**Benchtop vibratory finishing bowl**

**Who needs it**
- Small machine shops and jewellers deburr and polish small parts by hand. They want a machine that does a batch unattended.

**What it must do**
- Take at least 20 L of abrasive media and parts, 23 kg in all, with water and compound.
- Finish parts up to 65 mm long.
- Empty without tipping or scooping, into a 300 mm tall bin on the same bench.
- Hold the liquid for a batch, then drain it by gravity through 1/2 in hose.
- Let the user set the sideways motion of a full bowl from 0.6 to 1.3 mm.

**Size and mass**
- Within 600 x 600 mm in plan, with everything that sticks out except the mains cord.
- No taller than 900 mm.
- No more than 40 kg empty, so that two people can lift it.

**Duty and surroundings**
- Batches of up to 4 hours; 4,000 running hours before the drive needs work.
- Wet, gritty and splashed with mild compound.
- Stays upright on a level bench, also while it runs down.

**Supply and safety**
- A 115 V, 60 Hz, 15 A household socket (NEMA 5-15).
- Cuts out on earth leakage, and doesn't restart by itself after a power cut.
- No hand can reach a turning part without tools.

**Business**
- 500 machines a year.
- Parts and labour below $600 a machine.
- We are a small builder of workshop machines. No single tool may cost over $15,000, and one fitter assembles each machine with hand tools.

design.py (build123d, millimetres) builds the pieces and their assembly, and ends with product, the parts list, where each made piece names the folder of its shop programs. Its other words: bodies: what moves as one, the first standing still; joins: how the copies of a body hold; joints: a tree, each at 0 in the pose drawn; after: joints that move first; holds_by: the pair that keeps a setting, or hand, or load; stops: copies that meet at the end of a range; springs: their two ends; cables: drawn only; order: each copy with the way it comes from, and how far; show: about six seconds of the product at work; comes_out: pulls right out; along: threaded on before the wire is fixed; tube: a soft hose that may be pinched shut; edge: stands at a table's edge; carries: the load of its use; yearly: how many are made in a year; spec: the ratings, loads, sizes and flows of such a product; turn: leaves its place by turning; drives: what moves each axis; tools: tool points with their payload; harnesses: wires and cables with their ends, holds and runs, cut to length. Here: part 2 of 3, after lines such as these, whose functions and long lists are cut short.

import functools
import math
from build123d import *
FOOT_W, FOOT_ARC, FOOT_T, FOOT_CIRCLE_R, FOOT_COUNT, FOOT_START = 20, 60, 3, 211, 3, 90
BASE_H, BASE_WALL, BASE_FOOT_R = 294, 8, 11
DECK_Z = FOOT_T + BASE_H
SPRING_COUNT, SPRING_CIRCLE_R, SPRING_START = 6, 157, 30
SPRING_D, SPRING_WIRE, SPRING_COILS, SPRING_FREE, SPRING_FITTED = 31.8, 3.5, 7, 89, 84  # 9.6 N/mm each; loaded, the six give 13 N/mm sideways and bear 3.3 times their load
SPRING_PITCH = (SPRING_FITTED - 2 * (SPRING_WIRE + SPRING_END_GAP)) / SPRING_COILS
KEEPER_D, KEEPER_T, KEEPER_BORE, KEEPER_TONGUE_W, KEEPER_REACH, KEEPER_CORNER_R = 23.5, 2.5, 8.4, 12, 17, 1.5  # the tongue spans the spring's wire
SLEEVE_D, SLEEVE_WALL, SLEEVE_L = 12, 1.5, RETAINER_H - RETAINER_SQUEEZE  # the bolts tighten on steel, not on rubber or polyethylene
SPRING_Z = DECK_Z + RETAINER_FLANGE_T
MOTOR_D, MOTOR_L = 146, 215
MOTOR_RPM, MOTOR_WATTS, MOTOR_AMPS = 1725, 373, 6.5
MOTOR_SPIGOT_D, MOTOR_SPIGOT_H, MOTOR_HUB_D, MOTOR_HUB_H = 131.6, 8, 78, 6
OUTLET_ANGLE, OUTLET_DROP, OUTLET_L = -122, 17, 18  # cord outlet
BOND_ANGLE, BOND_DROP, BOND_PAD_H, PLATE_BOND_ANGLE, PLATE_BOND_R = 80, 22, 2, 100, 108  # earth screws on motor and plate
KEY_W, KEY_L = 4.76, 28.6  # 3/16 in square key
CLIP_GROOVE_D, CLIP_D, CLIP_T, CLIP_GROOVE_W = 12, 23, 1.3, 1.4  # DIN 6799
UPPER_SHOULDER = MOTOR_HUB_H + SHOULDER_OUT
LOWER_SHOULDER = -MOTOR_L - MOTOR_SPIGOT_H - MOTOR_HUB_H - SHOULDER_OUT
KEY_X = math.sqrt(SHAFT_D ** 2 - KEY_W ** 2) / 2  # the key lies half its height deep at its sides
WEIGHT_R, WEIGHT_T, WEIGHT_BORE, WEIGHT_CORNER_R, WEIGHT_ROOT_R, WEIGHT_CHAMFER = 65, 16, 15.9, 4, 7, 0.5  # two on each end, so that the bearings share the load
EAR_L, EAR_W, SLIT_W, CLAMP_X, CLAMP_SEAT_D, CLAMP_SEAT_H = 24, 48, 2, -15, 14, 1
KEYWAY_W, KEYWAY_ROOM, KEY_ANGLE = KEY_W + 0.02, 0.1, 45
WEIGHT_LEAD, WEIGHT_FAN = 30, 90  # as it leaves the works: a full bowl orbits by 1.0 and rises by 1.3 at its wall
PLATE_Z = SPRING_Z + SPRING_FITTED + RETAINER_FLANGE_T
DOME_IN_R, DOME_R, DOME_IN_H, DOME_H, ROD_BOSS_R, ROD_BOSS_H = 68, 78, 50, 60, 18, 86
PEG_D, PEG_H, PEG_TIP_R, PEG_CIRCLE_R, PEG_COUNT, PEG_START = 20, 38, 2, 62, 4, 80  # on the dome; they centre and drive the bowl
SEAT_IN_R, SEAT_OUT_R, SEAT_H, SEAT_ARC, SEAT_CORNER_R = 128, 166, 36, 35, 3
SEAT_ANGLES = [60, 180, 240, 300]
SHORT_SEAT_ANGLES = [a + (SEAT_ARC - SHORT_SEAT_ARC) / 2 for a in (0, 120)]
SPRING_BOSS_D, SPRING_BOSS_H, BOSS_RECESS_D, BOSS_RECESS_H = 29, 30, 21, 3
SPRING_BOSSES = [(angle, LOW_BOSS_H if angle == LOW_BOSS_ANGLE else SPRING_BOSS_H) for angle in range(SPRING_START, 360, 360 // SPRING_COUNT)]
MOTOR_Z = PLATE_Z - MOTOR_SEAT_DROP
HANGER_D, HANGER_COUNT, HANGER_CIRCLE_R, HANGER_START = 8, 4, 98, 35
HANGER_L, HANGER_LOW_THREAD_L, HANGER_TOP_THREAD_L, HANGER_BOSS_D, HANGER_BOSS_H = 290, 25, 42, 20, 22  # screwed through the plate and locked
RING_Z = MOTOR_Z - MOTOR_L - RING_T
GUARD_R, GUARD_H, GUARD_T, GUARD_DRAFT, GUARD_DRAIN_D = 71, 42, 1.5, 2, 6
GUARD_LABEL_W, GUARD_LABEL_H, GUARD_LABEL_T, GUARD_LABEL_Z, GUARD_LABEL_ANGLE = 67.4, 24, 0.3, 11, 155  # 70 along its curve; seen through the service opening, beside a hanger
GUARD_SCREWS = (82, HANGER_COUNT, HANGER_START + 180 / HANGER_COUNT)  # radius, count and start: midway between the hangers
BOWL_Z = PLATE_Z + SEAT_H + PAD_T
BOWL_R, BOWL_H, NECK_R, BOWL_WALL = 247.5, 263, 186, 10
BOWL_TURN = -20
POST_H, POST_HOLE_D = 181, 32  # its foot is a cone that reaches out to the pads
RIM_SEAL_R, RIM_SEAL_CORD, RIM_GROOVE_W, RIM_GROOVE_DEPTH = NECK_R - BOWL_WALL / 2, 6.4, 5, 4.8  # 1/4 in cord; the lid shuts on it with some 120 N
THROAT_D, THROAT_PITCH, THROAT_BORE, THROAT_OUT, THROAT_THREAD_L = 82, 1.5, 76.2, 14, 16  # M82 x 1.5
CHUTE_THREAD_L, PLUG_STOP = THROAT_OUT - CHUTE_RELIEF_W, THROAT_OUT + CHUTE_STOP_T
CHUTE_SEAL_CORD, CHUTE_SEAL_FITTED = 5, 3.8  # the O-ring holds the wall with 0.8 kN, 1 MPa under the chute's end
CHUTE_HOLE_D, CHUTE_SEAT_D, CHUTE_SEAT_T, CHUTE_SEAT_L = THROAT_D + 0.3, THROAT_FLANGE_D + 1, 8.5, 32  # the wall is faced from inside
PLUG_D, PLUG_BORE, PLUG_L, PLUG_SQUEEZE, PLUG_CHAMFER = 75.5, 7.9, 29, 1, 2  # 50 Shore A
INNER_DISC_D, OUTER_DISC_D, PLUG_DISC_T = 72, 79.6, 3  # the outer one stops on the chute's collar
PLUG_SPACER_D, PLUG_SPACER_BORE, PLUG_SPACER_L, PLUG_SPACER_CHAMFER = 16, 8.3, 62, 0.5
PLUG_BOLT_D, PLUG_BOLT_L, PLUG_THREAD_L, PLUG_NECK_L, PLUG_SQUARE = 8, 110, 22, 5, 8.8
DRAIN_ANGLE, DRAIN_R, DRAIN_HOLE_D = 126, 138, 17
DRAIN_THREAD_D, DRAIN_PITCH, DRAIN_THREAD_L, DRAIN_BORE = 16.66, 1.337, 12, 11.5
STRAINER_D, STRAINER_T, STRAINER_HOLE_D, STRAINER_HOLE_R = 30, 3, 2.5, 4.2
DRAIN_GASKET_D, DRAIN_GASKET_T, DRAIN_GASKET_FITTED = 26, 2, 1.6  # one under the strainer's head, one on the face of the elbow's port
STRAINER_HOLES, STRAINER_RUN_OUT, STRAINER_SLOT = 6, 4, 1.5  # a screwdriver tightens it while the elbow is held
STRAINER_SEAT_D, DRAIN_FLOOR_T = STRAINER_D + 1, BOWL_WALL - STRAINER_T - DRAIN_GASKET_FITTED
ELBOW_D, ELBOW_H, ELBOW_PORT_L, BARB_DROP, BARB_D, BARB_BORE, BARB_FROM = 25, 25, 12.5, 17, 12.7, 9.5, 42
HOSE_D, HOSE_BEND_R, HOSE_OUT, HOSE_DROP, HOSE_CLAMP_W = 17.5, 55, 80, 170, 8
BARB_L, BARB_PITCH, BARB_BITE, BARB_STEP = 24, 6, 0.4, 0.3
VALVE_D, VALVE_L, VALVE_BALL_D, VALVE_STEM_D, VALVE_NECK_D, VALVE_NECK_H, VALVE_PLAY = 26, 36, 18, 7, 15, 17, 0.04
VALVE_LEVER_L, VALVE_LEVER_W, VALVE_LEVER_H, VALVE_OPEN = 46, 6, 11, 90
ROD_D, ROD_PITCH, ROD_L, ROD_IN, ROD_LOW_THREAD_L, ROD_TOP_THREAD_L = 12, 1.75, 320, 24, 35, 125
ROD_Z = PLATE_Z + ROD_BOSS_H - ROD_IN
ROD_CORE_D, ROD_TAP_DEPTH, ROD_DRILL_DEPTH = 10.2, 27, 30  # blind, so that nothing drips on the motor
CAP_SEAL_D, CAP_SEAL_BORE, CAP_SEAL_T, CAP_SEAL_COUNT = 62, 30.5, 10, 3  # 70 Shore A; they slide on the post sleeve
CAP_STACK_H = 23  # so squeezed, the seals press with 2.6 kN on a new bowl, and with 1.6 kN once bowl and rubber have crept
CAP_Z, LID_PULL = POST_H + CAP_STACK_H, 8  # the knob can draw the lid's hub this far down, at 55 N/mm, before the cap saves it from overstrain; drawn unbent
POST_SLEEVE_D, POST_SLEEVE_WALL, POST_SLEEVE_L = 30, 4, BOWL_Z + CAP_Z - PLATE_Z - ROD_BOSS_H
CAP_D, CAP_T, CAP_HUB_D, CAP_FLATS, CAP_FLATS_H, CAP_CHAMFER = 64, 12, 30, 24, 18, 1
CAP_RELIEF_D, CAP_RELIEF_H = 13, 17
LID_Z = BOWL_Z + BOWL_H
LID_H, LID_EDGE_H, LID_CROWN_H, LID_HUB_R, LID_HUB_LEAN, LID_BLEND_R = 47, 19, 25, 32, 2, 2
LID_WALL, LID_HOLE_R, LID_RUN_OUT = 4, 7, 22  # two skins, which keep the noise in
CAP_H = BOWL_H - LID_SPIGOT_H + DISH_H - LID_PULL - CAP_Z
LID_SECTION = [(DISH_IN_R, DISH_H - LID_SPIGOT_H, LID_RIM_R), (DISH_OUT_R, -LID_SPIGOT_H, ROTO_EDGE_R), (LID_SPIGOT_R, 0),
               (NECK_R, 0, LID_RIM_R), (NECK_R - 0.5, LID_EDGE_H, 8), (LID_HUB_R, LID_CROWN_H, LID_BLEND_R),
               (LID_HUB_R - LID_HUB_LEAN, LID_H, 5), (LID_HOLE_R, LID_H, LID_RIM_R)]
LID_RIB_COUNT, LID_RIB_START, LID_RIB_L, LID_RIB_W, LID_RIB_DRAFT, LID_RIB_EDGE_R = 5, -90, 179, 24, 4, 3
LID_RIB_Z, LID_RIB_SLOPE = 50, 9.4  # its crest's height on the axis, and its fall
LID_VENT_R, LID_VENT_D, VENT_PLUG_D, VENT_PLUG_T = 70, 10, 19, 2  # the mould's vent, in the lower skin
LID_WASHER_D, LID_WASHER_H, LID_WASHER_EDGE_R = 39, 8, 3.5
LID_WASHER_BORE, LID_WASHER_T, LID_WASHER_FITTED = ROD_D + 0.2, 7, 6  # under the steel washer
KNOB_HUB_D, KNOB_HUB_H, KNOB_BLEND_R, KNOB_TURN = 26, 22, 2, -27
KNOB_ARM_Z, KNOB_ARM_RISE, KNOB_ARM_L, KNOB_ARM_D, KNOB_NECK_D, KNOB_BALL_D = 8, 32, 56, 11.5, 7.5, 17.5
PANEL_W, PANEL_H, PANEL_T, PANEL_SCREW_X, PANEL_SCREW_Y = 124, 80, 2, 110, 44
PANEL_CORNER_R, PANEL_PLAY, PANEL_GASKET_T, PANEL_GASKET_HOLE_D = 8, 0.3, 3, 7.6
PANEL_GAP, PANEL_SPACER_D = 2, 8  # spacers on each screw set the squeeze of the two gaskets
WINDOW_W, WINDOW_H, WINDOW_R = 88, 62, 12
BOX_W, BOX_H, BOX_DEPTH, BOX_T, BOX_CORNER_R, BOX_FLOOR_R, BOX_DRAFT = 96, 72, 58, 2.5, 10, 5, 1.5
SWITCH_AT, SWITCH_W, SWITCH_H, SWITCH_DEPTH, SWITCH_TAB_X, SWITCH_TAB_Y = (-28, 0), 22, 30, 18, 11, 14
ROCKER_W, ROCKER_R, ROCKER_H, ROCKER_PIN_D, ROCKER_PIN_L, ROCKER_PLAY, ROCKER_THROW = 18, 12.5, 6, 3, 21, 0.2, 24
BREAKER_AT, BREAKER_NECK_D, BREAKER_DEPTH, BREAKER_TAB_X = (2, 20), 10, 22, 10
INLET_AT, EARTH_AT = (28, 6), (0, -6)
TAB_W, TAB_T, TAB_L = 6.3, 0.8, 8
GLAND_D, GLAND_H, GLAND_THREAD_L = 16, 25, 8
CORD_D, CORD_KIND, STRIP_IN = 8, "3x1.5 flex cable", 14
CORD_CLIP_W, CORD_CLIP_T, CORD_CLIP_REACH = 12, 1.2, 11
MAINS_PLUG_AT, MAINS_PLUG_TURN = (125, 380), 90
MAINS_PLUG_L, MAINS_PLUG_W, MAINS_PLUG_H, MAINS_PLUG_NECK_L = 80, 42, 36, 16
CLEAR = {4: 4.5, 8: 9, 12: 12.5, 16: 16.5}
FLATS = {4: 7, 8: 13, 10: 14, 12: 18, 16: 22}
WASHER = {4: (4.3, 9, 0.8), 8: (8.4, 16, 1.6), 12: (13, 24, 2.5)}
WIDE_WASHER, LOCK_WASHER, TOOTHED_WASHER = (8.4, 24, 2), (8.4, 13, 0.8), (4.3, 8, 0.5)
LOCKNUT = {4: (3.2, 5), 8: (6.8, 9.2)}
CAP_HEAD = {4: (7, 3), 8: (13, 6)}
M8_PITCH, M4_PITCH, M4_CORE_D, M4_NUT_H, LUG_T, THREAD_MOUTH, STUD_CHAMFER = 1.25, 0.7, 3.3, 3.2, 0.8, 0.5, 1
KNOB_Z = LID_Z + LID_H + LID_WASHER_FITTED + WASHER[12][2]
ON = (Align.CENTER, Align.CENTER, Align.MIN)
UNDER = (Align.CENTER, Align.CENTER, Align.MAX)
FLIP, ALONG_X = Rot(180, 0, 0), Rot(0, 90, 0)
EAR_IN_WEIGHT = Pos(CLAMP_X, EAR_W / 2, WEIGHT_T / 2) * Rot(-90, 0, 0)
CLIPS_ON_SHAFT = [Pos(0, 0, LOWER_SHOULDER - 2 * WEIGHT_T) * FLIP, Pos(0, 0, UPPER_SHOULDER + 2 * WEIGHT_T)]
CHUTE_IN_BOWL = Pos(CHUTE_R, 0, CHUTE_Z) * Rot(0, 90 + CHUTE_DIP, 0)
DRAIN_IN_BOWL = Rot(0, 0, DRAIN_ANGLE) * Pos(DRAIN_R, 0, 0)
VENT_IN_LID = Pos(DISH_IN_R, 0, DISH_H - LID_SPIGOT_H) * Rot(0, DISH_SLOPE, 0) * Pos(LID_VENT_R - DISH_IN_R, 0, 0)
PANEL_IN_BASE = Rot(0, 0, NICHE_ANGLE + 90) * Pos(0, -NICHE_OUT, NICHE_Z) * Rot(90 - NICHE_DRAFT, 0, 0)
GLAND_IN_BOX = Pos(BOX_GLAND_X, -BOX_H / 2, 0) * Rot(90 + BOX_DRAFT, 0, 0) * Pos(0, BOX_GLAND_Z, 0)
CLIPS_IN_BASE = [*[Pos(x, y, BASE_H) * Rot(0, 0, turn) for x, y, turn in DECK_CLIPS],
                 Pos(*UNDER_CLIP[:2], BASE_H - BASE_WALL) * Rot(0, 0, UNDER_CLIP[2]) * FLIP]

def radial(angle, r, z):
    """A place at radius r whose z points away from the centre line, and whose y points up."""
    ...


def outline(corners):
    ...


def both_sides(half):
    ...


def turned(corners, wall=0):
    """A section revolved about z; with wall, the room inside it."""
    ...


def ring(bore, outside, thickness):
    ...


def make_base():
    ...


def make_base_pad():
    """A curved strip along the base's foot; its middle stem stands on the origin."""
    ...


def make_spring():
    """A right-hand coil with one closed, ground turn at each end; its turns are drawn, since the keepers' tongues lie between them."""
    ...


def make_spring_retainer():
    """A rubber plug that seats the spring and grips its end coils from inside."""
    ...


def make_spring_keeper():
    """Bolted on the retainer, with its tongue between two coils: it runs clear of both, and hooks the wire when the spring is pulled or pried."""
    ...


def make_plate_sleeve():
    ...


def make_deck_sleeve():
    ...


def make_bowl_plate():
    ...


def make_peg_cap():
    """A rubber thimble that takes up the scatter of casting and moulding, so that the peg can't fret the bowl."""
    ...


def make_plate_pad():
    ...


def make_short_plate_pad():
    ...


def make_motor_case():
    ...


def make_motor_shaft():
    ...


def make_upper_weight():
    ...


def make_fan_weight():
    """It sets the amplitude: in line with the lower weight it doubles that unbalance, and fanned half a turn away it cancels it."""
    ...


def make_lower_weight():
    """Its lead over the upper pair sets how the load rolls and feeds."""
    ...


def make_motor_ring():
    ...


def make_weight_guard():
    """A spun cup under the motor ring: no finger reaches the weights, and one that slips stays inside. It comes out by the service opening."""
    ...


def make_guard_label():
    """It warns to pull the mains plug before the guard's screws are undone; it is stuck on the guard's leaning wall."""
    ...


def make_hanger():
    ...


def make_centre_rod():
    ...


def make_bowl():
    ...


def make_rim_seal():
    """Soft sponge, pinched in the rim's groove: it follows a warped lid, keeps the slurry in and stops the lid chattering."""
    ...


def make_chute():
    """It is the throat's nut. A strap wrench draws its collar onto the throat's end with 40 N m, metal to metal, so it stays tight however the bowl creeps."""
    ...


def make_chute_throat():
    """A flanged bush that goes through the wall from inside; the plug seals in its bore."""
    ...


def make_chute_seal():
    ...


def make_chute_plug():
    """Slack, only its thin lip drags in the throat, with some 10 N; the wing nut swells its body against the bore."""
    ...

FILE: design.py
def make_inner_plug_disc():
    with BuildPart() as part:
        with BuildSketch():
            Circle(INNER_DISC_D / 2)
            Rectangle(PLUG_SQUARE, PLUG_SQUARE, mode=Mode.SUBTRACT)  # takes the square neck of a DIN 603 M8 bolt
        extrude(amount=PLUG_DISC_T)
    return part.part


def make_outer_plug_disc():
    return ring(CLEAR[8], OUTER_DISC_D, PLUG_DISC_T)


def make_plug_spacer():
    with BuildPart() as part:
        add(ring(PLUG_SPACER_BORE, PLUG_SPACER_D, PLUG_SPACER_L))
        chamfer(part.edges().filter_by(GeomType.CIRCLE).group_by(SortBy.RADIUS)[-1], PLUG_SPACER_CHAMFER)
    return part.part


def make_drain_strainer():
    r, stem, bore, under = STRAINER_D / 2, DRAIN_THREAD_D / 2, DRAIN_BORE / 2, BOWL_WALL - STRAINER_T
    with BuildPart() as part:  # its stem is G3/8 male
        add(turned([(0, under), (bore, under), (bore, -DRAIN_THREAD_L), (stem - STUD_CHAMFER, -DRAIN_THREAD_L),
                    (stem, STUD_CHAMFER - DRAIN_THREAD_L), (stem, under), (r, under), (r, BOWL_WALL), (0, BOWL_WALL)]))
        Hole(STRAINER_HOLE_D / 2)
        with PolarLocations(STRAINER_HOLE_R, STRAINER_HOLES):
            Hole(STRAINER_HOLE_D / 2)
        with Locations((0, 0, BOWL_WALL)):
            Box(STRAINER_SEAT_D, STRAINER_SLOT, STRAINER_SLOT, align=UNDER, mode=Mode.SUBTRACT)
    return part.part


def make_drain_gasket():
    return ring(DRAIN_HOLE_D, DRAIN_GASKET_D, DRAIN_GASKET_T)


def barb(shoulder):
    """A tail for 1/2 in hose along z; the hose stops at the shoulder."""
    r, end = BARB_D / 2, shoulder + BARB_L
    teeth = [corner for z in range(shoulder + BARB_PITCH, end, BARB_PITCH)
             for corner in ((r + BARB_BITE, z), (r + BARB_BITE, z + 1), (r - BARB_STEP, z + BARB_PITCH))]
    return turned([(0, 0), (r + 1, 0), (r + 1, shoulder), (r, shoulder), (r, shoulder + BARB_PITCH), *teeth, (0, end)])


def make_drain_elbow():
    with BuildPart() as part:  # G3/8 port
        Cylinder(ELBOW_D / 2, ELBOW_H, align=UNDER)
        with Locations(Pos(0, 0, -BARB_DROP) * ALONG_X):
            add(barb(BARB_FROM))
            Cylinder(BARB_BORE / 2, BARB_FROM + BARB_L, align=ON, mode=Mode.SUBTRACT)
        Hole(DRAIN_THREAD_D / 2, ELBOW_PORT_L)
        Hole(DRAIN_BORE / 2, ELBOW_H - 3)
    return part.part


def make_drain_valve():
    """Shut, it keeps a batch's water and compound in the bowl; open, it lets them run into a jug or a pail's return hose."""
    with BuildPart() as part:
        with Locations(ALONG_X):
            Cylinder(VALVE_D / 2, VALVE_L)
        fillet(part.edges().filter_by(GeomType.CIRCLE), 4)
        Cylinder(VALVE_NECK_D / 2, VALVE_NECK_H, align=ON)
        with Locations(ALONG_X, ALONG_X * FLIP):
            add(barb(VALVE_L // 2))
        with Locations(ALONG_X):
            Hole(BARB_BORE / 2)
        Sphere((VALVE_BALL_D + VALVE_PLAY) / 2, rotation=(0, 0, 90), mode=Mode.SUBTRACT)
        Cylinder((VALVE_STEM_D + VALVE_PLAY) / 2, VALVE_NECK_H, align=ON, mode=Mode.SUBTRACT)
    return part.part


def make_valve_ball():
    """Ball, stem and lever; the lever lies along the ball's bore."""
    with BuildPart() as part:
        with BuildSketch(Plane.XY.offset(VALVE_NECK_H)):
            Circle(VALVE_NECK_D / 2)
            SlotOverall(VALVE_LEVER_L, VALVE_LEVER_W, rotation=90)
        extrude(amount=VALVE_LEVER_H)
        fillet(part.faces().sort_by(Axis.Z)[-1].edges(), 1)
        Cylinder(VALVE_STEM_D / 2, VALVE_NECK_H, align=ON)
        Sphere(VALVE_BALL_D / 2)
        with Locations(Plane.XZ):
            Hole(BARB_BORE / 2)
    return part.part


def make_drain_hose():
    with BuildPart() as part:
        with BuildLine(Plane.XZ):
            FilletPolyline((0, 0), (HOSE_OUT, 0), (HOSE_OUT, -HOSE_DROP), radius=HOSE_BEND_R)
        with BuildSketch(Plane.YZ):
            Circle(HOSE_D / 2)
            Circle(BARB_D / 2, mode=Mode.SUBTRACT)
        sweep()
        with Locations(ALONG_X, Pos(HOSE_OUT, 0, -HOSE_DROP)):  # the barbs stretch its ends
            Cylinder(BARB_D / 2 + BARB_BITE, BARB_L, align=ON, mode=Mode.SUBTRACT)
    return part.part


def make_hose_clamp():
    with BuildPart() as part:
        add(ring(HOSE_D, HOSE_D + 1.4, HOSE_CLAMP_W))
        with Locations(Pos(0, HOSE_D / 2 + 3.7, HOSE_CLAMP_W / 2) * ALONG_X):  # worm housing
            Cylinder(3.5, 16)
    return part.part


def make_post_sleeve():
    return ring(POST_SLEEVE_D - 2 * POST_SLEEVE_WALL, POST_SLEEVE_D, POST_SLEEVE_L)


def make_bowl_cap():
    """It is tightened on the post sleeve, metal to metal, so that it stays locked however the bowl creeps."""
    with BuildPart() as part:
        Cylinder(CAP_D / 2, CAP_T, align=ON)  # its rim is knurled
        chamfer(part.edges().filter_by(GeomType.CIRCLE), CAP_CHAMFER)
        Cylinder(CAP_HUB_D / 2, CAP_H, align=ON)
        chamfer(part.faces().sort_by(Axis.Z)[-1].edges(), CAP_CHAMFER)
        with Locations((0, 0, CAP_H - CAP_FLATS_H)), GridLocations(CAP_FLATS + CAP_HUB_D, 0, 2, 1):  # spanner flats
            Box(CAP_HUB_D, CAP_HUB_D, CAP_H, align=ON, mode=Mode.SUBTRACT)
        with Locations((0, 0, CAP_H)):
            CounterSinkHole(ROD_D / 2, ROD_D / 2 + THREAD_MOUTH, counter_sink_angle=90)
        Hole(CAP_RELIEF_D / 2, CAP_RELIEF_H)
    return part.part


def make_cap_seal():
    """A stack of these is the spring that holds the bowl on its pads; it also seals the top of the post."""
    return ring(CAP_SEAL_BORE, CAP_SEAL_D, CAP_SEAL_T)


# ---- Lid and knob

def lid_rib(wall=0):
    """A hollow rib along x, blended into the lid's crown; with wall, the room in it."""
    half, blend = LID_RIB_W / 2 - wall, LID_BLEND_R + wall
    crown = math.degrees(math.atan2(LID_CROWN_H - LID_EDGE_H, NECK_R - LID_HUB_R))
    root = Pos(LID_HUB_R, 0, LID_CROWN_H - wall - 0.3) * Rot(0, crown, 0) * Pos(-LID_HUB_R, 0, 0)
    crest = Plane(Pos(0, 0, LID_RIB_Z) * Rot(0, LID_RIB_SLOPE, 0))
    side = [(half + blend + 1, -2), (half + blend + 1, 0), (half, 0, blend), (half - LID_H * math.tan(math.radians(LID_RIB_DRAFT)), LID_H)]
    with BuildPart() as part:
        extrude(root * (Plane.YZ * outline(both_sides(side))), amount=LID_RIB_L)
        if wall:  # the skin runs out at the rib's tip, and rounds the corners between rib and hub
            split(bisect_by=Plane(Pos(LID_RIB_L, 0, LID_EDGE_H - wall - 0.1) * Rot(0, LID_RUN_OUT, 0)), keep=Keep.BOTTOM)
            corner = LID_HUB_R - wall
            with BuildSketch(Plane.XY.offset(LID_CROWN_H - wall - 2)):
                Polygon((corner - 4, -half - 3), (corner + 3, 1.2 - half), (corner + 3, half - 1.2), (corner - 4, half + 3), align=None)
            extrude(amount=LID_H, dir=(-2 * LID_HUB_LEAN, 0, LID_H - LID_CROWN_H))
        split(bisect_by=crest.offset(-wall), keep=Keep.BOTTOM)
        Hole(LID_HUB_R - 10)
        if not wall:
            fillet(part.faces().filter_by(crest)[0].edges().sort_by(SortBy.LENGTH)[-2:], LID_RIB_EDGE_R)
    return part.part


@functools.cache
def lid_body(wall=0):
    """The lid as its mould shapes it; with wall, the room between its skins."""
    with BuildPart() as part:
        add(turned(LID_SECTION, wall), rotation=(0, 0, 90))
        with PolarLocations(0, LID_RIB_COUNT, LID_RIB_START):
            add(lid_rib(wall))
    return part.part


def make_lid():
    with BuildPart() as part:
        add(lid_body())
        add(lid_body(LID_WALL), mode=Mode.SUBTRACT)
        with Locations(VENT_IN_LID):
            Hole(LID_VENT_D / 2, 2 * LID_WALL)
    return part.part


def make_vent_plug():
    with BuildPart() as part:
        Cylinder(VENT_PLUG_D / 2, VENT_PLUG_T, align=UNDER)
        fillet(part.faces().sort_by(Axis.Z)[0].edges(), VENT_PLUG_T / 2)
        Cylinder(LID_VENT_D / 2, LID_WALL, align=ON)
    return part.part


def make_lid_washer():
    """A rubber cushion that keeps the knob's thread loaded; the steel washer lies in its top."""
    with BuildPart() as part:
        Cylinder(LID_WASHER_D / 2, LID_WASHER_H, align=ON)
        fillet(part.edges().filter_by(GeomType.CIRCLE), LID_WASHER_EDGE_R)
        with Locations((0, 0, LID_WASHER_H)):
            CounterBoreHole(LID_WASHER_BORE / 2, KNOB_HUB_D / 2, LID_WASHER_H - LID_WASHER_T)
    return part.part


def knob_casting():
    with BuildPart() as arm:
        Cone(KNOB_ARM_D / 2, KNOB_NECK_D / 2, KNOB_ARM_L, align=ON)
        with Locations((0, 0, KNOB_ARM_L)):
            Sphere(KNOB_BALL_D / 2)
        fillet(arm.edges(Select.NEW), KNOB_BLEND_R)
    with BuildPart() as part:
        Cylinder(KNOB_HUB_D / 2, KNOB_HUB_H, align=ON, rotation=(0, 0, 90))
        fillet(part.faces().sort_by(Axis.Z)[-1].edges(), KNOB_BLEND_R)
        for side in (0, 180):
            add(Rot(0, 0, side) * Pos(0, 0, KNOB_ARM_Z) * Rot(0, 90 - KNOB_ARM_RISE, 0) * arm.part)
            fillet(part.edges(Select.NEW), KNOB_BLEND_R)
    return part.part


def make_knob():
    with BuildPart() as part:
        add(knob_casting())
        with Locations(FLIP):
            CounterSinkHole(ROD_D / 2, ROD_D / 2 + THREAD_MOUTH, counter_sink_angle=90)
    return part.part


# ---- Switch box

def panel_outline(hole):
    with BuildSketch() as plan:
        RectangleRounded(PANEL_W, PANEL_H, PANEL_CORNER_R)
        with GridLocations(PANEL_SCREW_X, PANEL_SCREW_Y, 2, 2):
            Circle(hole / 2, mode=Mode.SUBTRACT)
    return plan.sketch


def make_panel_gasket():
    """Closed-cell foam, on both sides of the base's wall; it keeps what runs down the base out of the switch box."""
    with BuildPart() as part:
        with BuildSketch():
            add(panel_outline(PANEL_GASKET_HOLE_D))
            RectangleRounded(WINDOW_W, WINDOW_H, WINDOW_R, mode=Mode.SUBTRACT)
        extrude(amount=PANEL_GASKET_T)
    return part.part


def make_switch_panel():
    with BuildPart() as part:
        with BuildSketch():
            add(panel_outline(CLEAR[4]))
            with Locations(SWITCH_AT):
                Rectangle(SWITCH_W + PANEL_PLAY, SWITCH_H + PANEL_PLAY, mode=Mode.SUBTRACT)
            for place, d in ((BREAKER_AT, BREAKER_NECK_D + PANEL_PLAY), (INLET_AT, CLEAR[16]), (EARTH_AT, CLEAR[4])):
                with Locations(place):
                    Circle(d / 2, mode=Mode.SUBTRACT)
        extrude(amount=PANEL_T)
    return part.part


def box_body(wall=0):
    """The cup below z = 0; with wall, the room in it."""
    with BuildPart() as part:
        with BuildSketch(Plane.XY.reverse()):
            RectangleRounded(BOX_W - 2 * wall, BOX_H - 2 * wall, BOX_CORNER_R - wall)
        extrude(amount=BOX_DEPTH - wall, taper=BOX_DRAFT)
        fillet(part.faces().sort_by(Axis.Z)[0].edges(), BOX_FLOOR_R - wall)
    return part.part


def box_moulding():
    with BuildPart() as part:
        extrude(panel_outline(CLEAR[4]), amount=-BOX_T)
        add(box_body())
        fillet(part.edges(Select.NEW).group_by(Axis.Z)[0], BOX_T / 2)
        add(box_body(BOX_T), mode=Mode.SUBTRACT)
    return part.part


def make_switch_box():
    """A seamless cup whose flange lies on z = 0; its one hole faces down."""
    with BuildPart() as part:
        add(box_moulding())
        with Locations(GLAND_IN_BOX):
            Hole(CLEAR[16] / 2, 2 * BOX_T)
    return part.part


def make_rocker_switch():
    with BuildPart() as part:
        Box(SWITCH_W + 3, SWITCH_H + 3, 2, align=ON)
        Box(SWITCH_W, SWITCH_H, SWITCH_DEPTH, align=UNDER)
        Box(ROCKER_W + ROCKER_PLAY, 2 * ROCKER_R + ROCKER_PLAY, 2 * ROCKER_H, mode=Mode.SUBTRACT)
        with Locations(ALONG_X):
            Cylinder((ROCKER_PIN_D + ROCKER_PLAY) / 2, ROCKER_PIN_L + ROCKER_PLAY, mode=Mode.SUBTRACT)
        for side in (1, -1):  # barbs behind the panel
            edge = side * SWITCH_H / 2
            extrude(Plane.YZ * outline([(edge, -PANEL_T), (edge + side * 0.5, -PANEL_T), (edge, -10)]), amount=5, both=True)
        with Locations((0, 0, -SWITCH_DEPTH)), GridLocations(SWITCH_TAB_X, SWITCH_TAB_Y, 2, 2):
            Box(TAB_W, TAB_T, TAB_L, align=UNDER)
    return part.part


def make_rocker():
    with BuildPart() as part:
        with BuildSketch(Plane.YZ):
            add(outline([(-ROCKER_R, -ROCKER_H / 2), (ROCKER_R, -ROCKER_H / 2), (ROCKER_R, ROCKER_H), (0, ROCKER_H - 2, 30), (-ROCKER_R, ROCKER_H)]))
            Circle(ROCKER_R, mode=Mode.INTERSECT)
        extrude(amount=ROCKER_W / 2, both=True)
        with Locations(ALONG_X):
            Cylinder(ROCKER_PIN_D / 2, ROCKER_PIN_L)
    return part.part


def make_breaker():
    with BuildPart() as part:
        Box(22, 14, BREAKER_DEPTH, align=UNDER)
        Cylinder(BREAKER_NECK_D / 2, 9, align=ON)
        Cylinder(3, 13, align=ON)
        with Locations((0, 0, -BREAKER_DEPTH)), GridLocations(BREAKER_TAB_X, 0, 2, 1):
            Box(TAB_T, TAB_W, TAB_L, align=UNDER)
    return part.part


def make_gland():
    with BuildPart() as part:
        add(turned([(0, -GLAND_THREAD_L), (GLAND_D / 2, -GLAND_THREAD_L), (GLAND_D / 2, 1), (7.6, 1), (7.6, 5.5), (10.6, 5.5),
                    (10.6, 20, 3), (7.6, GLAND_H), (0, GLAND_H)]))
        add(hexagon(19, 3.5))
        Hole(CORD_D / 2)
    return part.part


def make_cord_clip():
    """A P-clip; the cord runs along its y."""
    r = CORD_D / 2 + CORD_CLIP_T
    with BuildPart() as part:
        with BuildSketch(Plane.XZ):
            Rectangle(CORD_CLIP_REACH + 5, 2 * CORD_CLIP_T, align=(Align.MAX, Align.MIN))
            with Locations((0, r)):
                Circle(r)
                Circle(CORD_D / 2, mode=Mode.SUBTRACT)
        extrude(amount=CORD_CLIP_W / 2, both=True)
        with Locations((-CORD_CLIP_REACH, 0, 0)):
            Hole(CLEAR[4] / 2)
    return part.part


def make_mains_plug():
    """NEMA 5-15P with a ground-fault interrupter; the cord enters at the origin, along x."""
    face = Plane.YZ.offset(MAINS_PLUG_NECK_L + MAINS_PLUG_L)
    with BuildPart() as part:
        with BuildSketch(face):
            RectangleRounded(MAINS_PLUG_W, MAINS_PLUG_H, 6)
        extrude(amount=-MAINS_PLUG_L)
        with Locations(ALONG_X):
            Cone(5.5, 8, MAINS_PLUG_NECK_L, align=ON)
        with Locations((MAINS_PLUG_NECK_L + MAINS_PLUG_L / 2, 0, MAINS_PLUG_H / 2)), GridLocations(20, 0, 2, 1):  # test and reset buttons
            Cylinder(5, 3)
        with BuildSketch(face), Locations((-6.35, -4), (6.35, -4)):
            Rectangle(1.5, 6.35)
        extrude(amount=16)
        with BuildSketch(face), Locations((0, 7.9)):
            Circle(2.4)
        extrude(amount=20)
    return part.part


# ---- Standard parts

def hexagon(flats, height):
    corner = flats / math.sqrt(3) + 0.1
    bevel = (corner - 0.48 * flats) * math.tan(math.radians(30))
    with BuildPart() as part:
        with BuildSketch():
            RegularPolygon(flats / 2, 6, major_radius=False)
        extrude(amount=height)
        add(turned([(0, 0), (0.48 * flats, 0), (corner, bevel), (corner, height - bevel), (0.48 * flats, height), (0, height)]), mode=Mode.INTERSECT)
    return part.part


def make_nut(d, height):
    with BuildPart() as part:
        add(hexagon(FLATS[d], height))
        Hole(d / 2)
    return part.part


def make_locknut(d):
    with BuildPart() as part:
        Cylinder(0.47 * FLATS[d], LOCKNUT[d][1], align=ON)
        fillet(part.faces().sort_by(Axis.Z)[-1].edges(), d / 8)
        add(hexagon(FLATS[d], LOCKNUT[d][0]))
        Hole(d / 2)
    return part.part


def make_hex_bolt(length):
    with BuildPart() as part:
        add(hexagon(FLATS[8], 5.3))
        Cylinder(4, length, align=UNDER)
    return part.part


def socket_screw(d, head, length, key, depth):
    with BuildPart() as part:
        add(turned([(0, -length), (d / 2 - 0.6, -length), (d / 2, 0.6 - length), (d / 2, 0), *head]))
        with BuildSketch(Plane.XY.offset(head[-1][1])):
            RegularPolygon(key / 2, 6, major_radius=False)
        extrude(amount=-depth, mode=Mode.SUBTRACT)
    return part.part


def make_cap_screw(d, length):
    head, key = CAP_HEAD[d]
    return socket_screw(d, [(head / 2, 0), (head / 2, d, d / 10), (0, d)], length, key, 0.55 * d)


def make_button_screw(length):
    return socket_screw(8, [(7, 0), (7, 1), (4.4, 4.4, 2.5), (0, 4.4)], length, 5, 2.8)


def make_pan_screw(length):
    with BuildPart() as part:
        add(turned([(0, -length), (2, -length), (2, 0), (4, 0), (4, 3.1, 1.7), (0, 3.1)]))
        with Locations((0, 0, 3.1)), PolarLocations(0, 2, 0, 180):
            Box(4.2, 1, 2, align=UNDER, mode=Mode.SUBTRACT)
    return part.part


def make_carriage_bolt():
    with BuildPart() as part:
        add(turned([(0, -PLUG_BOLT_L), (4, -PLUG_BOLT_L), (4, 0), (10, 0), (10, 1), (5, 4.5, 12), (0, 4.5)]))
        Box(PLUG_BOLT_D + 0.1, PLUG_BOLT_D + 0.1, PLUG_NECK_L, align=UNDER)
    return part.part


def make_wing_nut():
    with BuildPart() as part:
        Cone(8, 6.4, 10.4, align=ON)
        for side in (1, -1):
            wing = outline([(side * 5, 1), (side * 14, 7), (side * 22, 20.8, 4), (side * 12, 20.8, 3), (side * 5, 10)])
            extrude(Plane.XZ * wing, amount=1.6, both=True)
        Hole(4)
    return part.part


def make_key():
    with BuildPart() as part:
        Box(KEY_W, KEY_W, KEY_L, align=ON)
    return part.part


def make_shaft_clip():
    with BuildPart() as part:
        add(ring(CLIP_GROOVE_D, CLIP_D, CLIP_T))
        Box(CLIP_D, 10.4, CLIP_T, align=(Align.MIN, Align.CENTER, Align.MIN), mode=Mode.SUBTRACT)
    return part.part


# ---- Places in the machine

def around(r, count, start, z, turn=Location()):
    return [Rot(0, 0, start + k * 360 / count) * Pos(r, 0, z) * turn for k in range(count)]


def at_springs(z, turn=Location()):
    return around(SPRING_CIRCLE_R, SPRING_COUNT, SPRING_START, z, turn)


def at_hangers(z, turn=Location()):
    return around(HANGER_CIRCLE_R, HANGER_COUNT, HANGER_START, z, turn)


def at_panel_screws(face, z, turn=Location()):
    return [face * Pos(i * PANEL_SCREW_X / 2, j * PANEL_SCREW_Y / 2, z) * turn for i in (-1, 1) for j in (-1, 1)]


def at_clip_screws(z, turn=Location()):
    return [place * Pos(-CORD_CLIP_REACH, 0, z) * turn for place in CORD_CLIPS]


def point(place, x=0, y=0, z=0):
    return [round(v, 3) for v in (place * Pos(x, y, z)).position]


def way(place, x=0, y=0, z=0):
    return [round(v, 6) for v in (place * Pos(x, y, z)).position - place.position]


def copies(name, last, first=1):
    return [f"{name}-{k}" for k in range(first, last + 1)]


def put(names, side=None, travel=30):
    step = {"put": [names] if isinstance(names, str) else names}
    return {**step, "from": side, "travel": travel} if side else step


def wound_in(name, spring):
    """A keeper runs up its spring's coil like a nut."""
    return {**put(name, DOWN, SPRING_FREE), "lead": round(SPRING_PITCH, 3), "at": point(spring)}


def thread(male, d, pitch, z0, z1, place=Location()):
    return {"male": male, "d": d, "pitch": pitch, "from": point(place, z=z0), "to": point(place, z=z1)}


def switch_tab(column, row):
    at = point(SWITCH, column * SWITCH_TAB_X / 2, row * SWITCH_TAB_Y / 2, -SWITCH_DEPTH - 1)
    return {"on": "Rocker switch-1", "by": "spade 6.3", "at": at, "out": PANEL_IN}


def breaker_tab(column):
    return {"on": "Breaker-1", "by": "spade 6.3", "at": point(BREAKER, column * BREAKER_TAB_X / 2, 0, -BREAKER_DEPTH - 1), "out": PANEL_IN}


def cord_clip(number):
    name, place = f"Cord clip-{number}", CORD_CLIPS[number - 1]
    return {"by": name, "at": point(place, z=CORD_D / 2 + CORD_CLIP_T), "along": way(place, y=1), "after": name}


def sleeved(*via):
    return {"via": list(via), "cover": "sleeve"}


def lug(screw, face, angle):
    return {"on": screw, "by": "ring M4", "at": point(face), "out": way(face * Rot(0, 0, angle), x=1), "row": way(face, z=1)}


BASE = Pos(0, 0, FOOT_T)
NICHE = BASE * PANEL_IN_BASE
PANEL = NICHE * Pos(0, 0, PANEL_GAP)
BOX = NICHE * Pos(0, 0, -BASE_WALL - PANEL_GAP)
SWITCH = PANEL * Pos(*SWITCH_AT, PANEL_T)
BREAKER = PANEL * Pos(*BREAKER_AT, 0)
EARTH_STUD = PANEL * Pos(*EARTH_AT, PANEL_T)
PANEL_EARTH = PANEL * Pos(*EARTH_AT, 0) * FLIP
PANEL_LUGS = PANEL_EARTH * Pos(0, 0, TOOTHED_WASHER[2] + M4_NUT_H)
INLET = PANEL * Pos(*INLET_AT, PANEL_T)
BOX_GLAND = BOX * GLAND_IN_BOX
CORD_CLIPS = [BASE * place for place in CLIPS_IN_BASE]
MAINS_PLUG = Pos(*MAINS_PLUG_AT, MAINS_PLUG_H / 2) * Rot(0, 0, MAINS_PLUG_TURN)
MOTOR = Pos(0, 0, MOTOR_Z)
OUTLET = MOTOR * radial(OUTLET_ANGLE, MOTOR_D / 2 + OUTLET_L, -OUTLET_DROP)
BOND_ON_MOTOR = radial(BOND_ANGLE, MOTOR_D / 2 + BOND_PAD_H, -BOND_DROP)
MOTOR_BOND = MOTOR * BOND_ON_MOTOR
PLATE_BOND = Rot(0, 0, PLATE_BOND_ANGLE) * Pos(PLATE_BOND_R, 0, PLATE_Z) * FLIP
EARTH_NUT_SEATS = [PANEL_EARTH, PANEL_LUGS * Pos(0, 0, 2 * LUG_T)]
EARTH_SCREW_SEATS = [place * Pos(0, 0, LUG_T) for place in (MOTOR_BOND, PLATE_BOND)]
SMALL_NUT_SEATS = at_panel_screws(BOX, -BOX_T, FLIP) + at_clip_screws(-BASE_WALL, FLIP)
GUARD_SEATS = around(*GUARD_SCREWS, RING_Z - GUARD_T, FLIP)
GUARD_LABEL = Pos(0, 0, RING_Z - GUARD_H) * Rot(0, 0, GUARD_LABEL_ANGLE)
UPPER_WEIGHT = MOTOR * Pos(0, 0, UPPER_SHOULDER)
UPPER_WEIGHTS = [UPPER_WEIGHT, UPPER_WEIGHT * Pos(0, 0, WEIGHT_T)]
KEY = UPPER_WEIGHT * Rot(0, 0, KEY_ANGLE) * Pos(KEY_X, 0, 0)
LOWER_WEIGHT = MOTOR * Pos(0, 0, LOWER_SHOULDER - 2 * WEIGHT_T) * Rot(0, 0, WEIGHT_LEAD)
FAN_WEIGHT = LOWER_WEIGHT * Pos(0, 0, WEIGHT_T) * Rot(0, 0, WEIGHT_FAN)
CLAMP_SEATS = [place * EAR_IN_WEIGHT * Pos(0, 0, -CLAMP_SEAT_H) for place in (*UPPER_WEIGHTS, FAN_WEIGHT, LOWER_WEIGHT)]
BOWL = Pos(0, 0, BOWL_Z) * Rot(0, 0, BOWL_TURN)
CHUTE = BOWL * CHUTE_IN_BOWL
PLUG = CHUTE * Pos(0, 0, PLUG_STOP - PLUG_L + PLUG_SQUEEZE)
WING_NUT = CHUTE * Pos(0, 0, PLUG_STOP + PLUG_DISC_T + PLUG_SPACER_L)
DRAIN = BOWL * DRAIN_IN_BOWL
ELBOW = DRAIN * Pos(0, 0, -DRAIN_GASKET_FITTED)
HOSE = ELBOW * Pos(BARB_FROM, 0, -BARB_DROP)
HOSE_END = HOSE * Pos(HOSE_OUT, 0, -HOSE_DROP) * Rot(0, 90, 0)
HOSE_CLAMPS = [HOSE * Pos(HOSE_CLAMP_W, 0, 0) * ALONG_X, HOSE_END * Pos(-2 * HOSE_CLAMP_W, 0, 0) * ALONG_X]
VALVE = HOSE_END * Pos(VALVE_L / 2, 0, 0)
UP, DOWN = [0, 0, 1], [0, 0, -1]
PANEL_OUT, PANEL_IN = way(PANEL, z=1), way(PANEL, z=-1)
CHUTE_OUT = way(CHUTE, z=1)

if __name__ == "__main__":
    base_pad, spring, retainer, hanger = make_base_pad(), make_spring(), make_spring_retainer(), make_hanger()
    plate_pad, short_plate_pad, gland, gland_nut = make_plate_pad(), make_short_plate_pad(), make_gland(), make_nut(16, 5)
    washer, wide_washer, lock_washer, small_washer = ring(*WASHER[8]), ring(*WIDE_WASHER), ring(*LOCK_WASHER), ring(*WASHER[4])
    locknut, small_locknut, earth_nut = make_locknut(8), make_locknut(4), make_nut(4, M4_NUT_H)
    deck_bolt, plate_screw, clamp_screw, guard_screw = make_hex_bolt(45), make_button_screw(60), make_cap_screw(8, 40), make_cap_screw(4, 10)
    panel_screw, clip_screw, bond_screw = (make_pan_screw(length) for length in (25, 20, 8))
    clip, peg_cap, cap_seal, drain_gasket, panel_gasket = make_cord_clip(), make_peg_cap(), make_cap_seal(), make_drain_gasket(), make_panel_gasket()
    hose_clamp, shaft_clip, toothed_washer, on_teeth = make_hose_clamp(), make_shaft_clip(), ring(*TOOTHED_WASHER), Pos(0, 0, TOOTHED_WASHER[2])
    deck_sleeve, plate_sleeve, panel_spacer = make_deck_sleeve(), make_plate_sleeve(), ring(WASHER[4][0], PANEL_SPACER_D, PANEL_GAP)
    keeper, upper_weight = make_spring_keeper(), make_upper_weight()
    washer_t, wide_t, deck_under = WASHER[8][2], WIDE_WASHER[2], DECK_Z - BASE_WALL

    assembly = Compound(children=[
        BASE * make_base(),  # Base-1
        *[place * base_pad for place in around(FOOT_CIRCLE_R, FOOT_COUNT, FOOT_START, 0)],  # Base pad
        *[place * spring for place in at_springs(SPRING_Z)],  # Spring
        *[place * retainer for place in at_springs(DECK_Z) + at_springs(PLATE_Z, FLIP)],  # Spring retainer
        *[place * deck_sleeve for place in at_springs(deck_under)],  # Deck sleeve
        *[place * plate_sleeve for place in at_springs(PLATE_Z, FLIP)],  # Plate sleeve
        *[place * keeper for place in at_springs(DECK_Z + SLEEVE_L) + at_springs(PLATE_Z - SLEEVE_L, FLIP)],  # Spring keeper
        *[place * deck_bolt for place in at_springs(DECK_Z + SLEEVE_L + KEEPER_T)],  # Deck bolt
        *[place * wide_washer for place in at_springs(deck_under, FLIP)],  # Deck washer
        *[place * locknut for place in at_springs(deck_under - wide_t, FLIP) + at_springs(PLATE_Z - SLEEVE_L - KEEPER_T, FLIP)],  # Retainer nut
        *[Rot(0, 0, angle) * Pos(SPRING_CIRCLE_R, 0, PLATE_Z + h - BOSS_RECESS_H) * plate_screw for angle, h in SPRING_BOSSES],  # Plate screw
        Pos(0, 0, PLATE_Z) * make_bowl_plate(),  # Bowl plate-1
        *[Rot(0, 0, angle) * Pos(SEAT_IN_R, 0, PLATE_Z + SEAT_H) * plate_pad for angle in SEAT_ANGLES],  # Plate pad
        *[Rot(0, 0, angle) * Pos(SEAT_IN_R, 0, PLATE_Z + SEAT_H) * short_plate_pad for angle in SHORT_SEAT_ANGLES],  # Short plate pad
        *[place * peg_cap for place in around(PEG_CIRCLE_R, PEG_COUNT, PEG_START, PLATE_Z + DOME_H + PEG_H)],  # Peg cap
        Pos(0, 0, ROD_Z) * make_centre_rod(),  # Centre rod-1
        Pos(0, 0, PLATE_Z + ROD_BOSS_H) * make_nut(12, 6),  # Jam nut-1
        MOTOR * make_motor_case(),  # Motor case-1
        MOTOR * Rot(0, 0, KEY_ANGLE) * make_motor_shaft(),  # Motor shaft-1
        KEY * make_key(),  # Key-1
        *[place * upper_weight for place in UPPER_WEIGHTS],  # Upper weight
        FAN_WEIGHT * make_fan_weight(),  # Fan weight-1
        LOWER_WEIGHT * make_lower_weight(),  # Lower weight-1
        *[place * lock_washer for place in CLAMP_SEATS],  # Lock washer
        *[place * Pos(0, 0, LOCK_WASHER[2]) * clamp_screw for place in CLAMP_SEATS],  # Clamp screw
        *[MOTOR * place * shaft_clip for place in CLIPS_ON_SHAFT],  # Shaft clip
        Pos(0, 0, RING_Z) * make_motor_ring(),  # Motor ring-1
        *[place * hanger for place in at_hangers((RING_Z + PLATE_Z + HANGER_BOSS_H - HANGER_L) / 2)],  # Hanger
        *[place * washer for place in at_hangers(PLATE_Z + HANGER_BOSS_H) + at_hangers(RING_Z, FLIP)],  # Hanger washer
        *[place * locknut for place in at_hangers(PLATE_Z + HANGER_BOSS_H + washer_t) + at_hangers(RING_Z - washer_t, FLIP)],  # Hanger nut
        Pos(0, 0, RING_Z - GUARD_H) * make_weight_guard(),  # Weight guard-1
        GUARD_LABEL * make_guard_label(),  # Guard label-1
        *[place * toothed_washer for place in GUARD_SEATS],  # Guard washer
        *[place * on_teeth * guard_screw for place in GUARD_SEATS],  # Guard screw
        BOWL * make_bowl(),  # Bowl-1
        BOWL * Pos(0, 0, BOWL_H - RIM_GROOVE_DEPTH + RIM_SEAL_CORD / 2) * make_rim_seal(),  # Rim seal-1
        Pos(0, 0, PLATE_Z + ROD_BOSS_H) * make_post_sleeve(),  # Post sleeve-1
        *[BOWL * Pos(0, 0, POST_H + k * CAP_STACK_H / CAP_SEAL_COUNT) * cap_seal for k in range(CAP_SEAL_COUNT)],  # Cap seal
        BOWL * Pos(0, 0, CAP_Z) * make_bowl_cap(),  # Bowl cap-1
        CHUTE * make_chute(),  # Chute-1
        CHUTE * make_chute_throat(),  # Chute throat-1
        CHUTE * Pos(0, 0, -CHUTE_SEAT_T - CHUTE_SEAL_FITTED / 2) * make_chute_seal(),  # Chute seal-1
        PLUG * make_chute_plug(),  # Chute plug-1
        PLUG * Pos(0, 0, -PLUG_DISC_T) * make_inner_plug_disc(),  # Inner plug disc-1
        CHUTE * Pos(0, 0, PLUG_STOP) * make_outer_plug_disc(),  # Outer plug disc-1
        CHUTE * Pos(0, 0, PLUG_STOP + PLUG_DISC_T) * make_plug_spacer(),  # Plug spacer-1
        PLUG * Pos(0, 0, -PLUG_DISC_T) * FLIP * make_carriage_bolt(),  # Plug bolt-1
        WING_NUT * make_wing_nut(),  # Wing nut-1
        DRAIN * make_drain_strainer(),  # Drain strainer-1
        *[place * drain_gasket for place in (DRAIN * Pos(0, 0, DRAIN_FLOOR_T), ELBOW)],  # Drain gasket
        ELBOW * make_drain_elbow(),  # Drain elbow-1
        HOSE * make_drain_hose(),  # Drain hose-1
        *[place * hose_clamp for place in HOSE_CLAMPS],  # Hose clamp
        VALVE * make_drain_valve(),  # Drain valve-1
        VALVE * make_valve_ball(),  # Valve ball-1
        Pos(0, 0, LID_Z) * make_lid(),  # Lid-1
        Pos(0, 0, LID_Z) * VENT_IN_LID * make_vent_plug(),  # Vent plug-1
        Pos(0, 0, LID_Z + LID_H) * make_lid_washer(),  # Lid washer-1
        Pos(0, 0, LID_Z + LID_H + LID_WASHER_FITTED) * ring(*WASHER[12]),  # Knob washer-1
        Pos(0, 0, KNOB_Z) * Rot(0, 0, KNOB_TURN) * make_knob(),  # Knob-1
        PANEL * make_switch_panel(),  # Switch panel-1
        *[place * panel_gasket for place in (PANEL * Pos(0, 0, -PANEL_GASKET_T), BOX)],  # Panel gasket
        *[place * panel_spacer for place in at_panel_screws(NICHE, 0) + at_panel_screws(BOX, 0)],  # Panel spacer
        BOX * make_switch_box(),  # Switch box-1
        SWITCH * make_rocker_switch(),  # Rocker switch-1
        SWITCH * Rot(ROCKER_THROW / 2, 0, 0) * make_rocker(),  # Rocker-1
        BREAKER * make_breaker(),  # Breaker-1
        BREAKER * Pos(0, 0, PANEL_T) * make_nut(10, 3),  # Breaker nut-1
        *[place * gland for place in (INLET, BOX_GLAND)],  # Gland
        *[place * FLIP * gland_nut for place in (INLET * Pos(0, 0, -PANEL_T), BOX_GLAND * Pos(0, 0, -BOX_T))],  # Gland nut
        EARTH_STUD * make_pan_screw(16),  # Earth stud-1
        *[place * toothed_washer for place in EARTH_NUT_SEATS + EARTH_SCREW_SEATS],  # Earth washer
        *[place * on_teeth * earth_nut for place in EARTH_NUT_SEATS],  # Earth nut
        *[place * clip for place in CORD_CLIPS],  # Cord clip
        *[place * panel_screw for place in at_panel_screws(PANEL, PANEL_T)],  # Panel screw
        *[place * clip_screw for place in at_clip_screws(2 * CORD_CLIP_T)],  # Small screw
        *[place * small_washer for place in SMALL_NUT_SEATS],  # Small washer
        *[place * Pos(0, 0, WASHER[4][2]) * small_locknut for place in SMALL_NUT_SEATS],  # Small nut
        *[place * on_teeth * bond_screw for place in EARTH_SCREW_SEATS],  # Earth screw
        MAINS_PLUG * make_mains_plug(),  # Mains plug-1
    ])

MOTOR_NAME = ("vibrator-duty induction motor 115 V 60 Hz 373 W 6.5 A 1725 rpm, continuous at 10 g, upright, NEMA 48 body, "
              "sealed 6305 C3 ball bearings for 2 kN of turning load at each end, encapsulated winding, potted run capacitor and thermal cut-out, cord; "
              f"double 5/8 in shaft with keyways and {CLIP_GROOVE_D} x {CLIP_GROOVE_W} grooves, "
              f"end rims turned to {MOTOR_D} and {MOTOR_SPIGOT_D} for 25 kN endwise")
VALVE_NAME = "polypropylene quarter-turn ball valve, 1/2 in hose barb at both ends"
SWITCH_NAME = "splash-proof rocker switch, two poles, 125 V 16 A 1 hp"
BLUE, ZINC, STAINLESS, RUBBER = "#3f7fcf plastic", "zinc steel", "stainless steel", "black rubber"
TOOTHED = {"bought": "serrated lock washer DIN 6798 A 4.3", "material": "spring steel", "finish": ZINC, "grams": 0.1}
LOAD_KG = 26.1
WEIGHT_NEWTONS = 680  # each of the four: 21 kg mm at full speed
KNOB_NEWTONS = 800  # at 2 N m; up to 440 N of it reach the lid's rim, and the bowl cap takes the rest
KNOB_OFF, LID_OFF, PLUG_SLACK, PLUG_NUT_OFF, PLUG_OUT = 13 * 360, 90, 2 * 360, 12 * 360, 130
KNOB_AWAY = KNOB_OFF + 360 * math.ceil(LID_OFF / ROD_PITCH)
CORES = [["L", "1", "1", "black", MOTOR_AMPS], ["N", "2", "2", "white", MOTOR_AMPS], ["PE", "3", "3", "green-yellow", 0]]
CORE_TAILS = [["L", "strip.1", "live.1", "1.5 mm2 black", MOTOR_AMPS], ["N", "strip.2", "neutral.1", "1.5 mm2 white", MOTOR_AMPS],
              ["PE", "strip.3", "earth.1", "1.5 mm2 green-yellow"]]
SWAY, WOBBLE = 3, 0.4  # degrees, empty: while it coasts through resonance, and at full speed


def wobble(angle):
    """Above resonance the bowl leans toward the lower weights as they go round."""
    heading = math.radians(angle + WEIGHT_LEAD + WEIGHT_FAN / 2)
    return {"shake.tilt": round(WOBBLE * math.cos(heading), 2), "shake.lean": round(WOBBLE * math.sin(heading), 2)}


product = {
    "name": "Benchtop vibratory finishing bowl",
    "yearly": 500,
    "pieces": {
        "Base": {"folder": "base", "material": "HDPE", "finish": "#101312 plastic"},
        "Base pad": {"folder": "base_pad", "material": "rubber NBR", "finish": RUBBER},
        "Spring": {"folder": "spring", "material": "spring steel", "finish": ZINC},
        "Spring retainer": {"folder": "spring_retainer", "material": "rubber NR", "finish": RUBBER},
        "Spring keeper": {"folder": "spring_keeper", "material": "stainless steel 304", "finish": STAINLESS},
        "Deck sleeve": {"folder": "deck_sleeve", "material": "mild steel S235", "finish": ZINC},
        "Plate sleeve": {"folder": "plate_sleeve", "material": "mild steel S235", "finish": ZINC},
        "Bowl plate": {"folder": "bowl_plate", "material": "aluminium A356", "finish": "aluminium",  # heat treated to T6
                       "threads": [thread(False, ROD_D, ROD_PITCH, ROD_BOSS_H, ROD_BOSS_H - ROD_TAP_DEPTH),
                                   *[thread(False, HANGER_D, M8_PITCH, 0, HANGER_BOSS_H, place) for place in at_hangers(0)]]},
        "Plate pad": {"folder": "plate_pad", "material": "rubber NBR", "finish": RUBBER},
        "Short plate pad": {"folder": "short_plate_pad", "material": "rubber NBR", "finish": RUBBER},
        "Peg cap": {"folder": "peg_cap", "material": "rubber NBR", "finish": RUBBER},
        "Centre rod": {"folder": "centre_rod", "material": "stainless steel 304", "finish": STAINLESS,
                       "threads": [thread(True, ROD_D, ROD_PITCH, 0, ROD_LOW_THREAD_L), thread(True, ROD_D, ROD_PITCH, ROD_L - ROD_TOP_THREAD_L, ROD_L)]},
        "Upper weight": {"folder": "upper_weight", "material": "structural steel S355", "finish": ZINC},
        "Fan weight": {"folder": "fan_weight", "material": "structural steel S355", "finish": ZINC},
        "Lower weight": {"folder": "lower_weight", "material": "structural steel S355", "finish": ZINC},
        "Motor ring": {"folder": "motor_ring", "material": "structural steel S355", "finish": ZINC},
        "Weight guard": {"folder": "weight_guard", "material": "steel DC01", "finish": ZINC},
        "Hanger": {"folder": "hanger", "material": "steel C45", "finish": ZINC,
                   "threads": [thread(True, HANGER_D, M8_PITCH, 0, HANGER_LOW_THREAD_L), thread(True, HANGER_D, M8_PITCH, HANGER_L - HANGER_TOP_THREAD_L, HANGER_L)]},
        "Bowl": {"folder": "bowl", "material": "HDPE", "finish": BLUE},
        "Post sleeve": {"folder": "post_sleeve", "material": "aluminium 6061-T6", "finish": "aluminium"},
        "Cap seal": {"folder": "cap_seal", "material": "rubber EPDM", "finish": RUBBER},
        "Bowl cap": {"folder": "bowl_cap", "material": "aluminium 6061-T6", "finish": "aluminium", "threads": [thread(False, ROD_D, ROD_PITCH, CAP_RELIEF_H, CAP_H)]},
        "Chute": {"folder": "chute", "material": "stainless steel 304", "finish": STAINLESS, "threads": [thread(False, THROAT_D, THROAT_PITCH, 0, CHUTE_THREAD_L)]},
        "Chute throat": {"folder": "chute_throat", "material": "stainless steel 304", "finish": STAINLESS,
                         "threads": [thread(True, THROAT_D, THROAT_PITCH, THROAT_OUT - THROAT_THREAD_L, THROAT_OUT)]},
        "Chute plug": {"folder": "chute_plug", "material": "rubber PU", "finish": "#c9922e rubber"},
        "Inner plug disc": {"folder": "inner_plug_disc", "material": "stainless steel 304", "finish": STAINLESS},
        "Outer plug disc": {"folder": "outer_plug_disc", "material": "stainless steel 304", "finish": STAINLESS},
        "Plug spacer": {"folder": "plug_spacer", "material": "stainless steel 304", "finish": STAINLESS},
        "Drain strainer": {"folder": "drain_strainer", "material": "acetal (POM)", "finish": "white plastic",
                           "threads": [thread(True, DRAIN_THREAD_D, DRAIN_PITCH, BOWL_WALL - STRAINER_T - STRAINER_RUN_OUT, -DRAIN_THREAD_L)]},
        "Drain gasket": {"folder": "drain_gasket", "material": "rubber EPDM", "finish": RUBBER},
        "Lid": {"folder": "lid", "material": "HDPE", "finish": BLUE},
        "Lid washer": {"folder": "lid_washer", "material": "rubber EPDM", "finish": RUBBER},
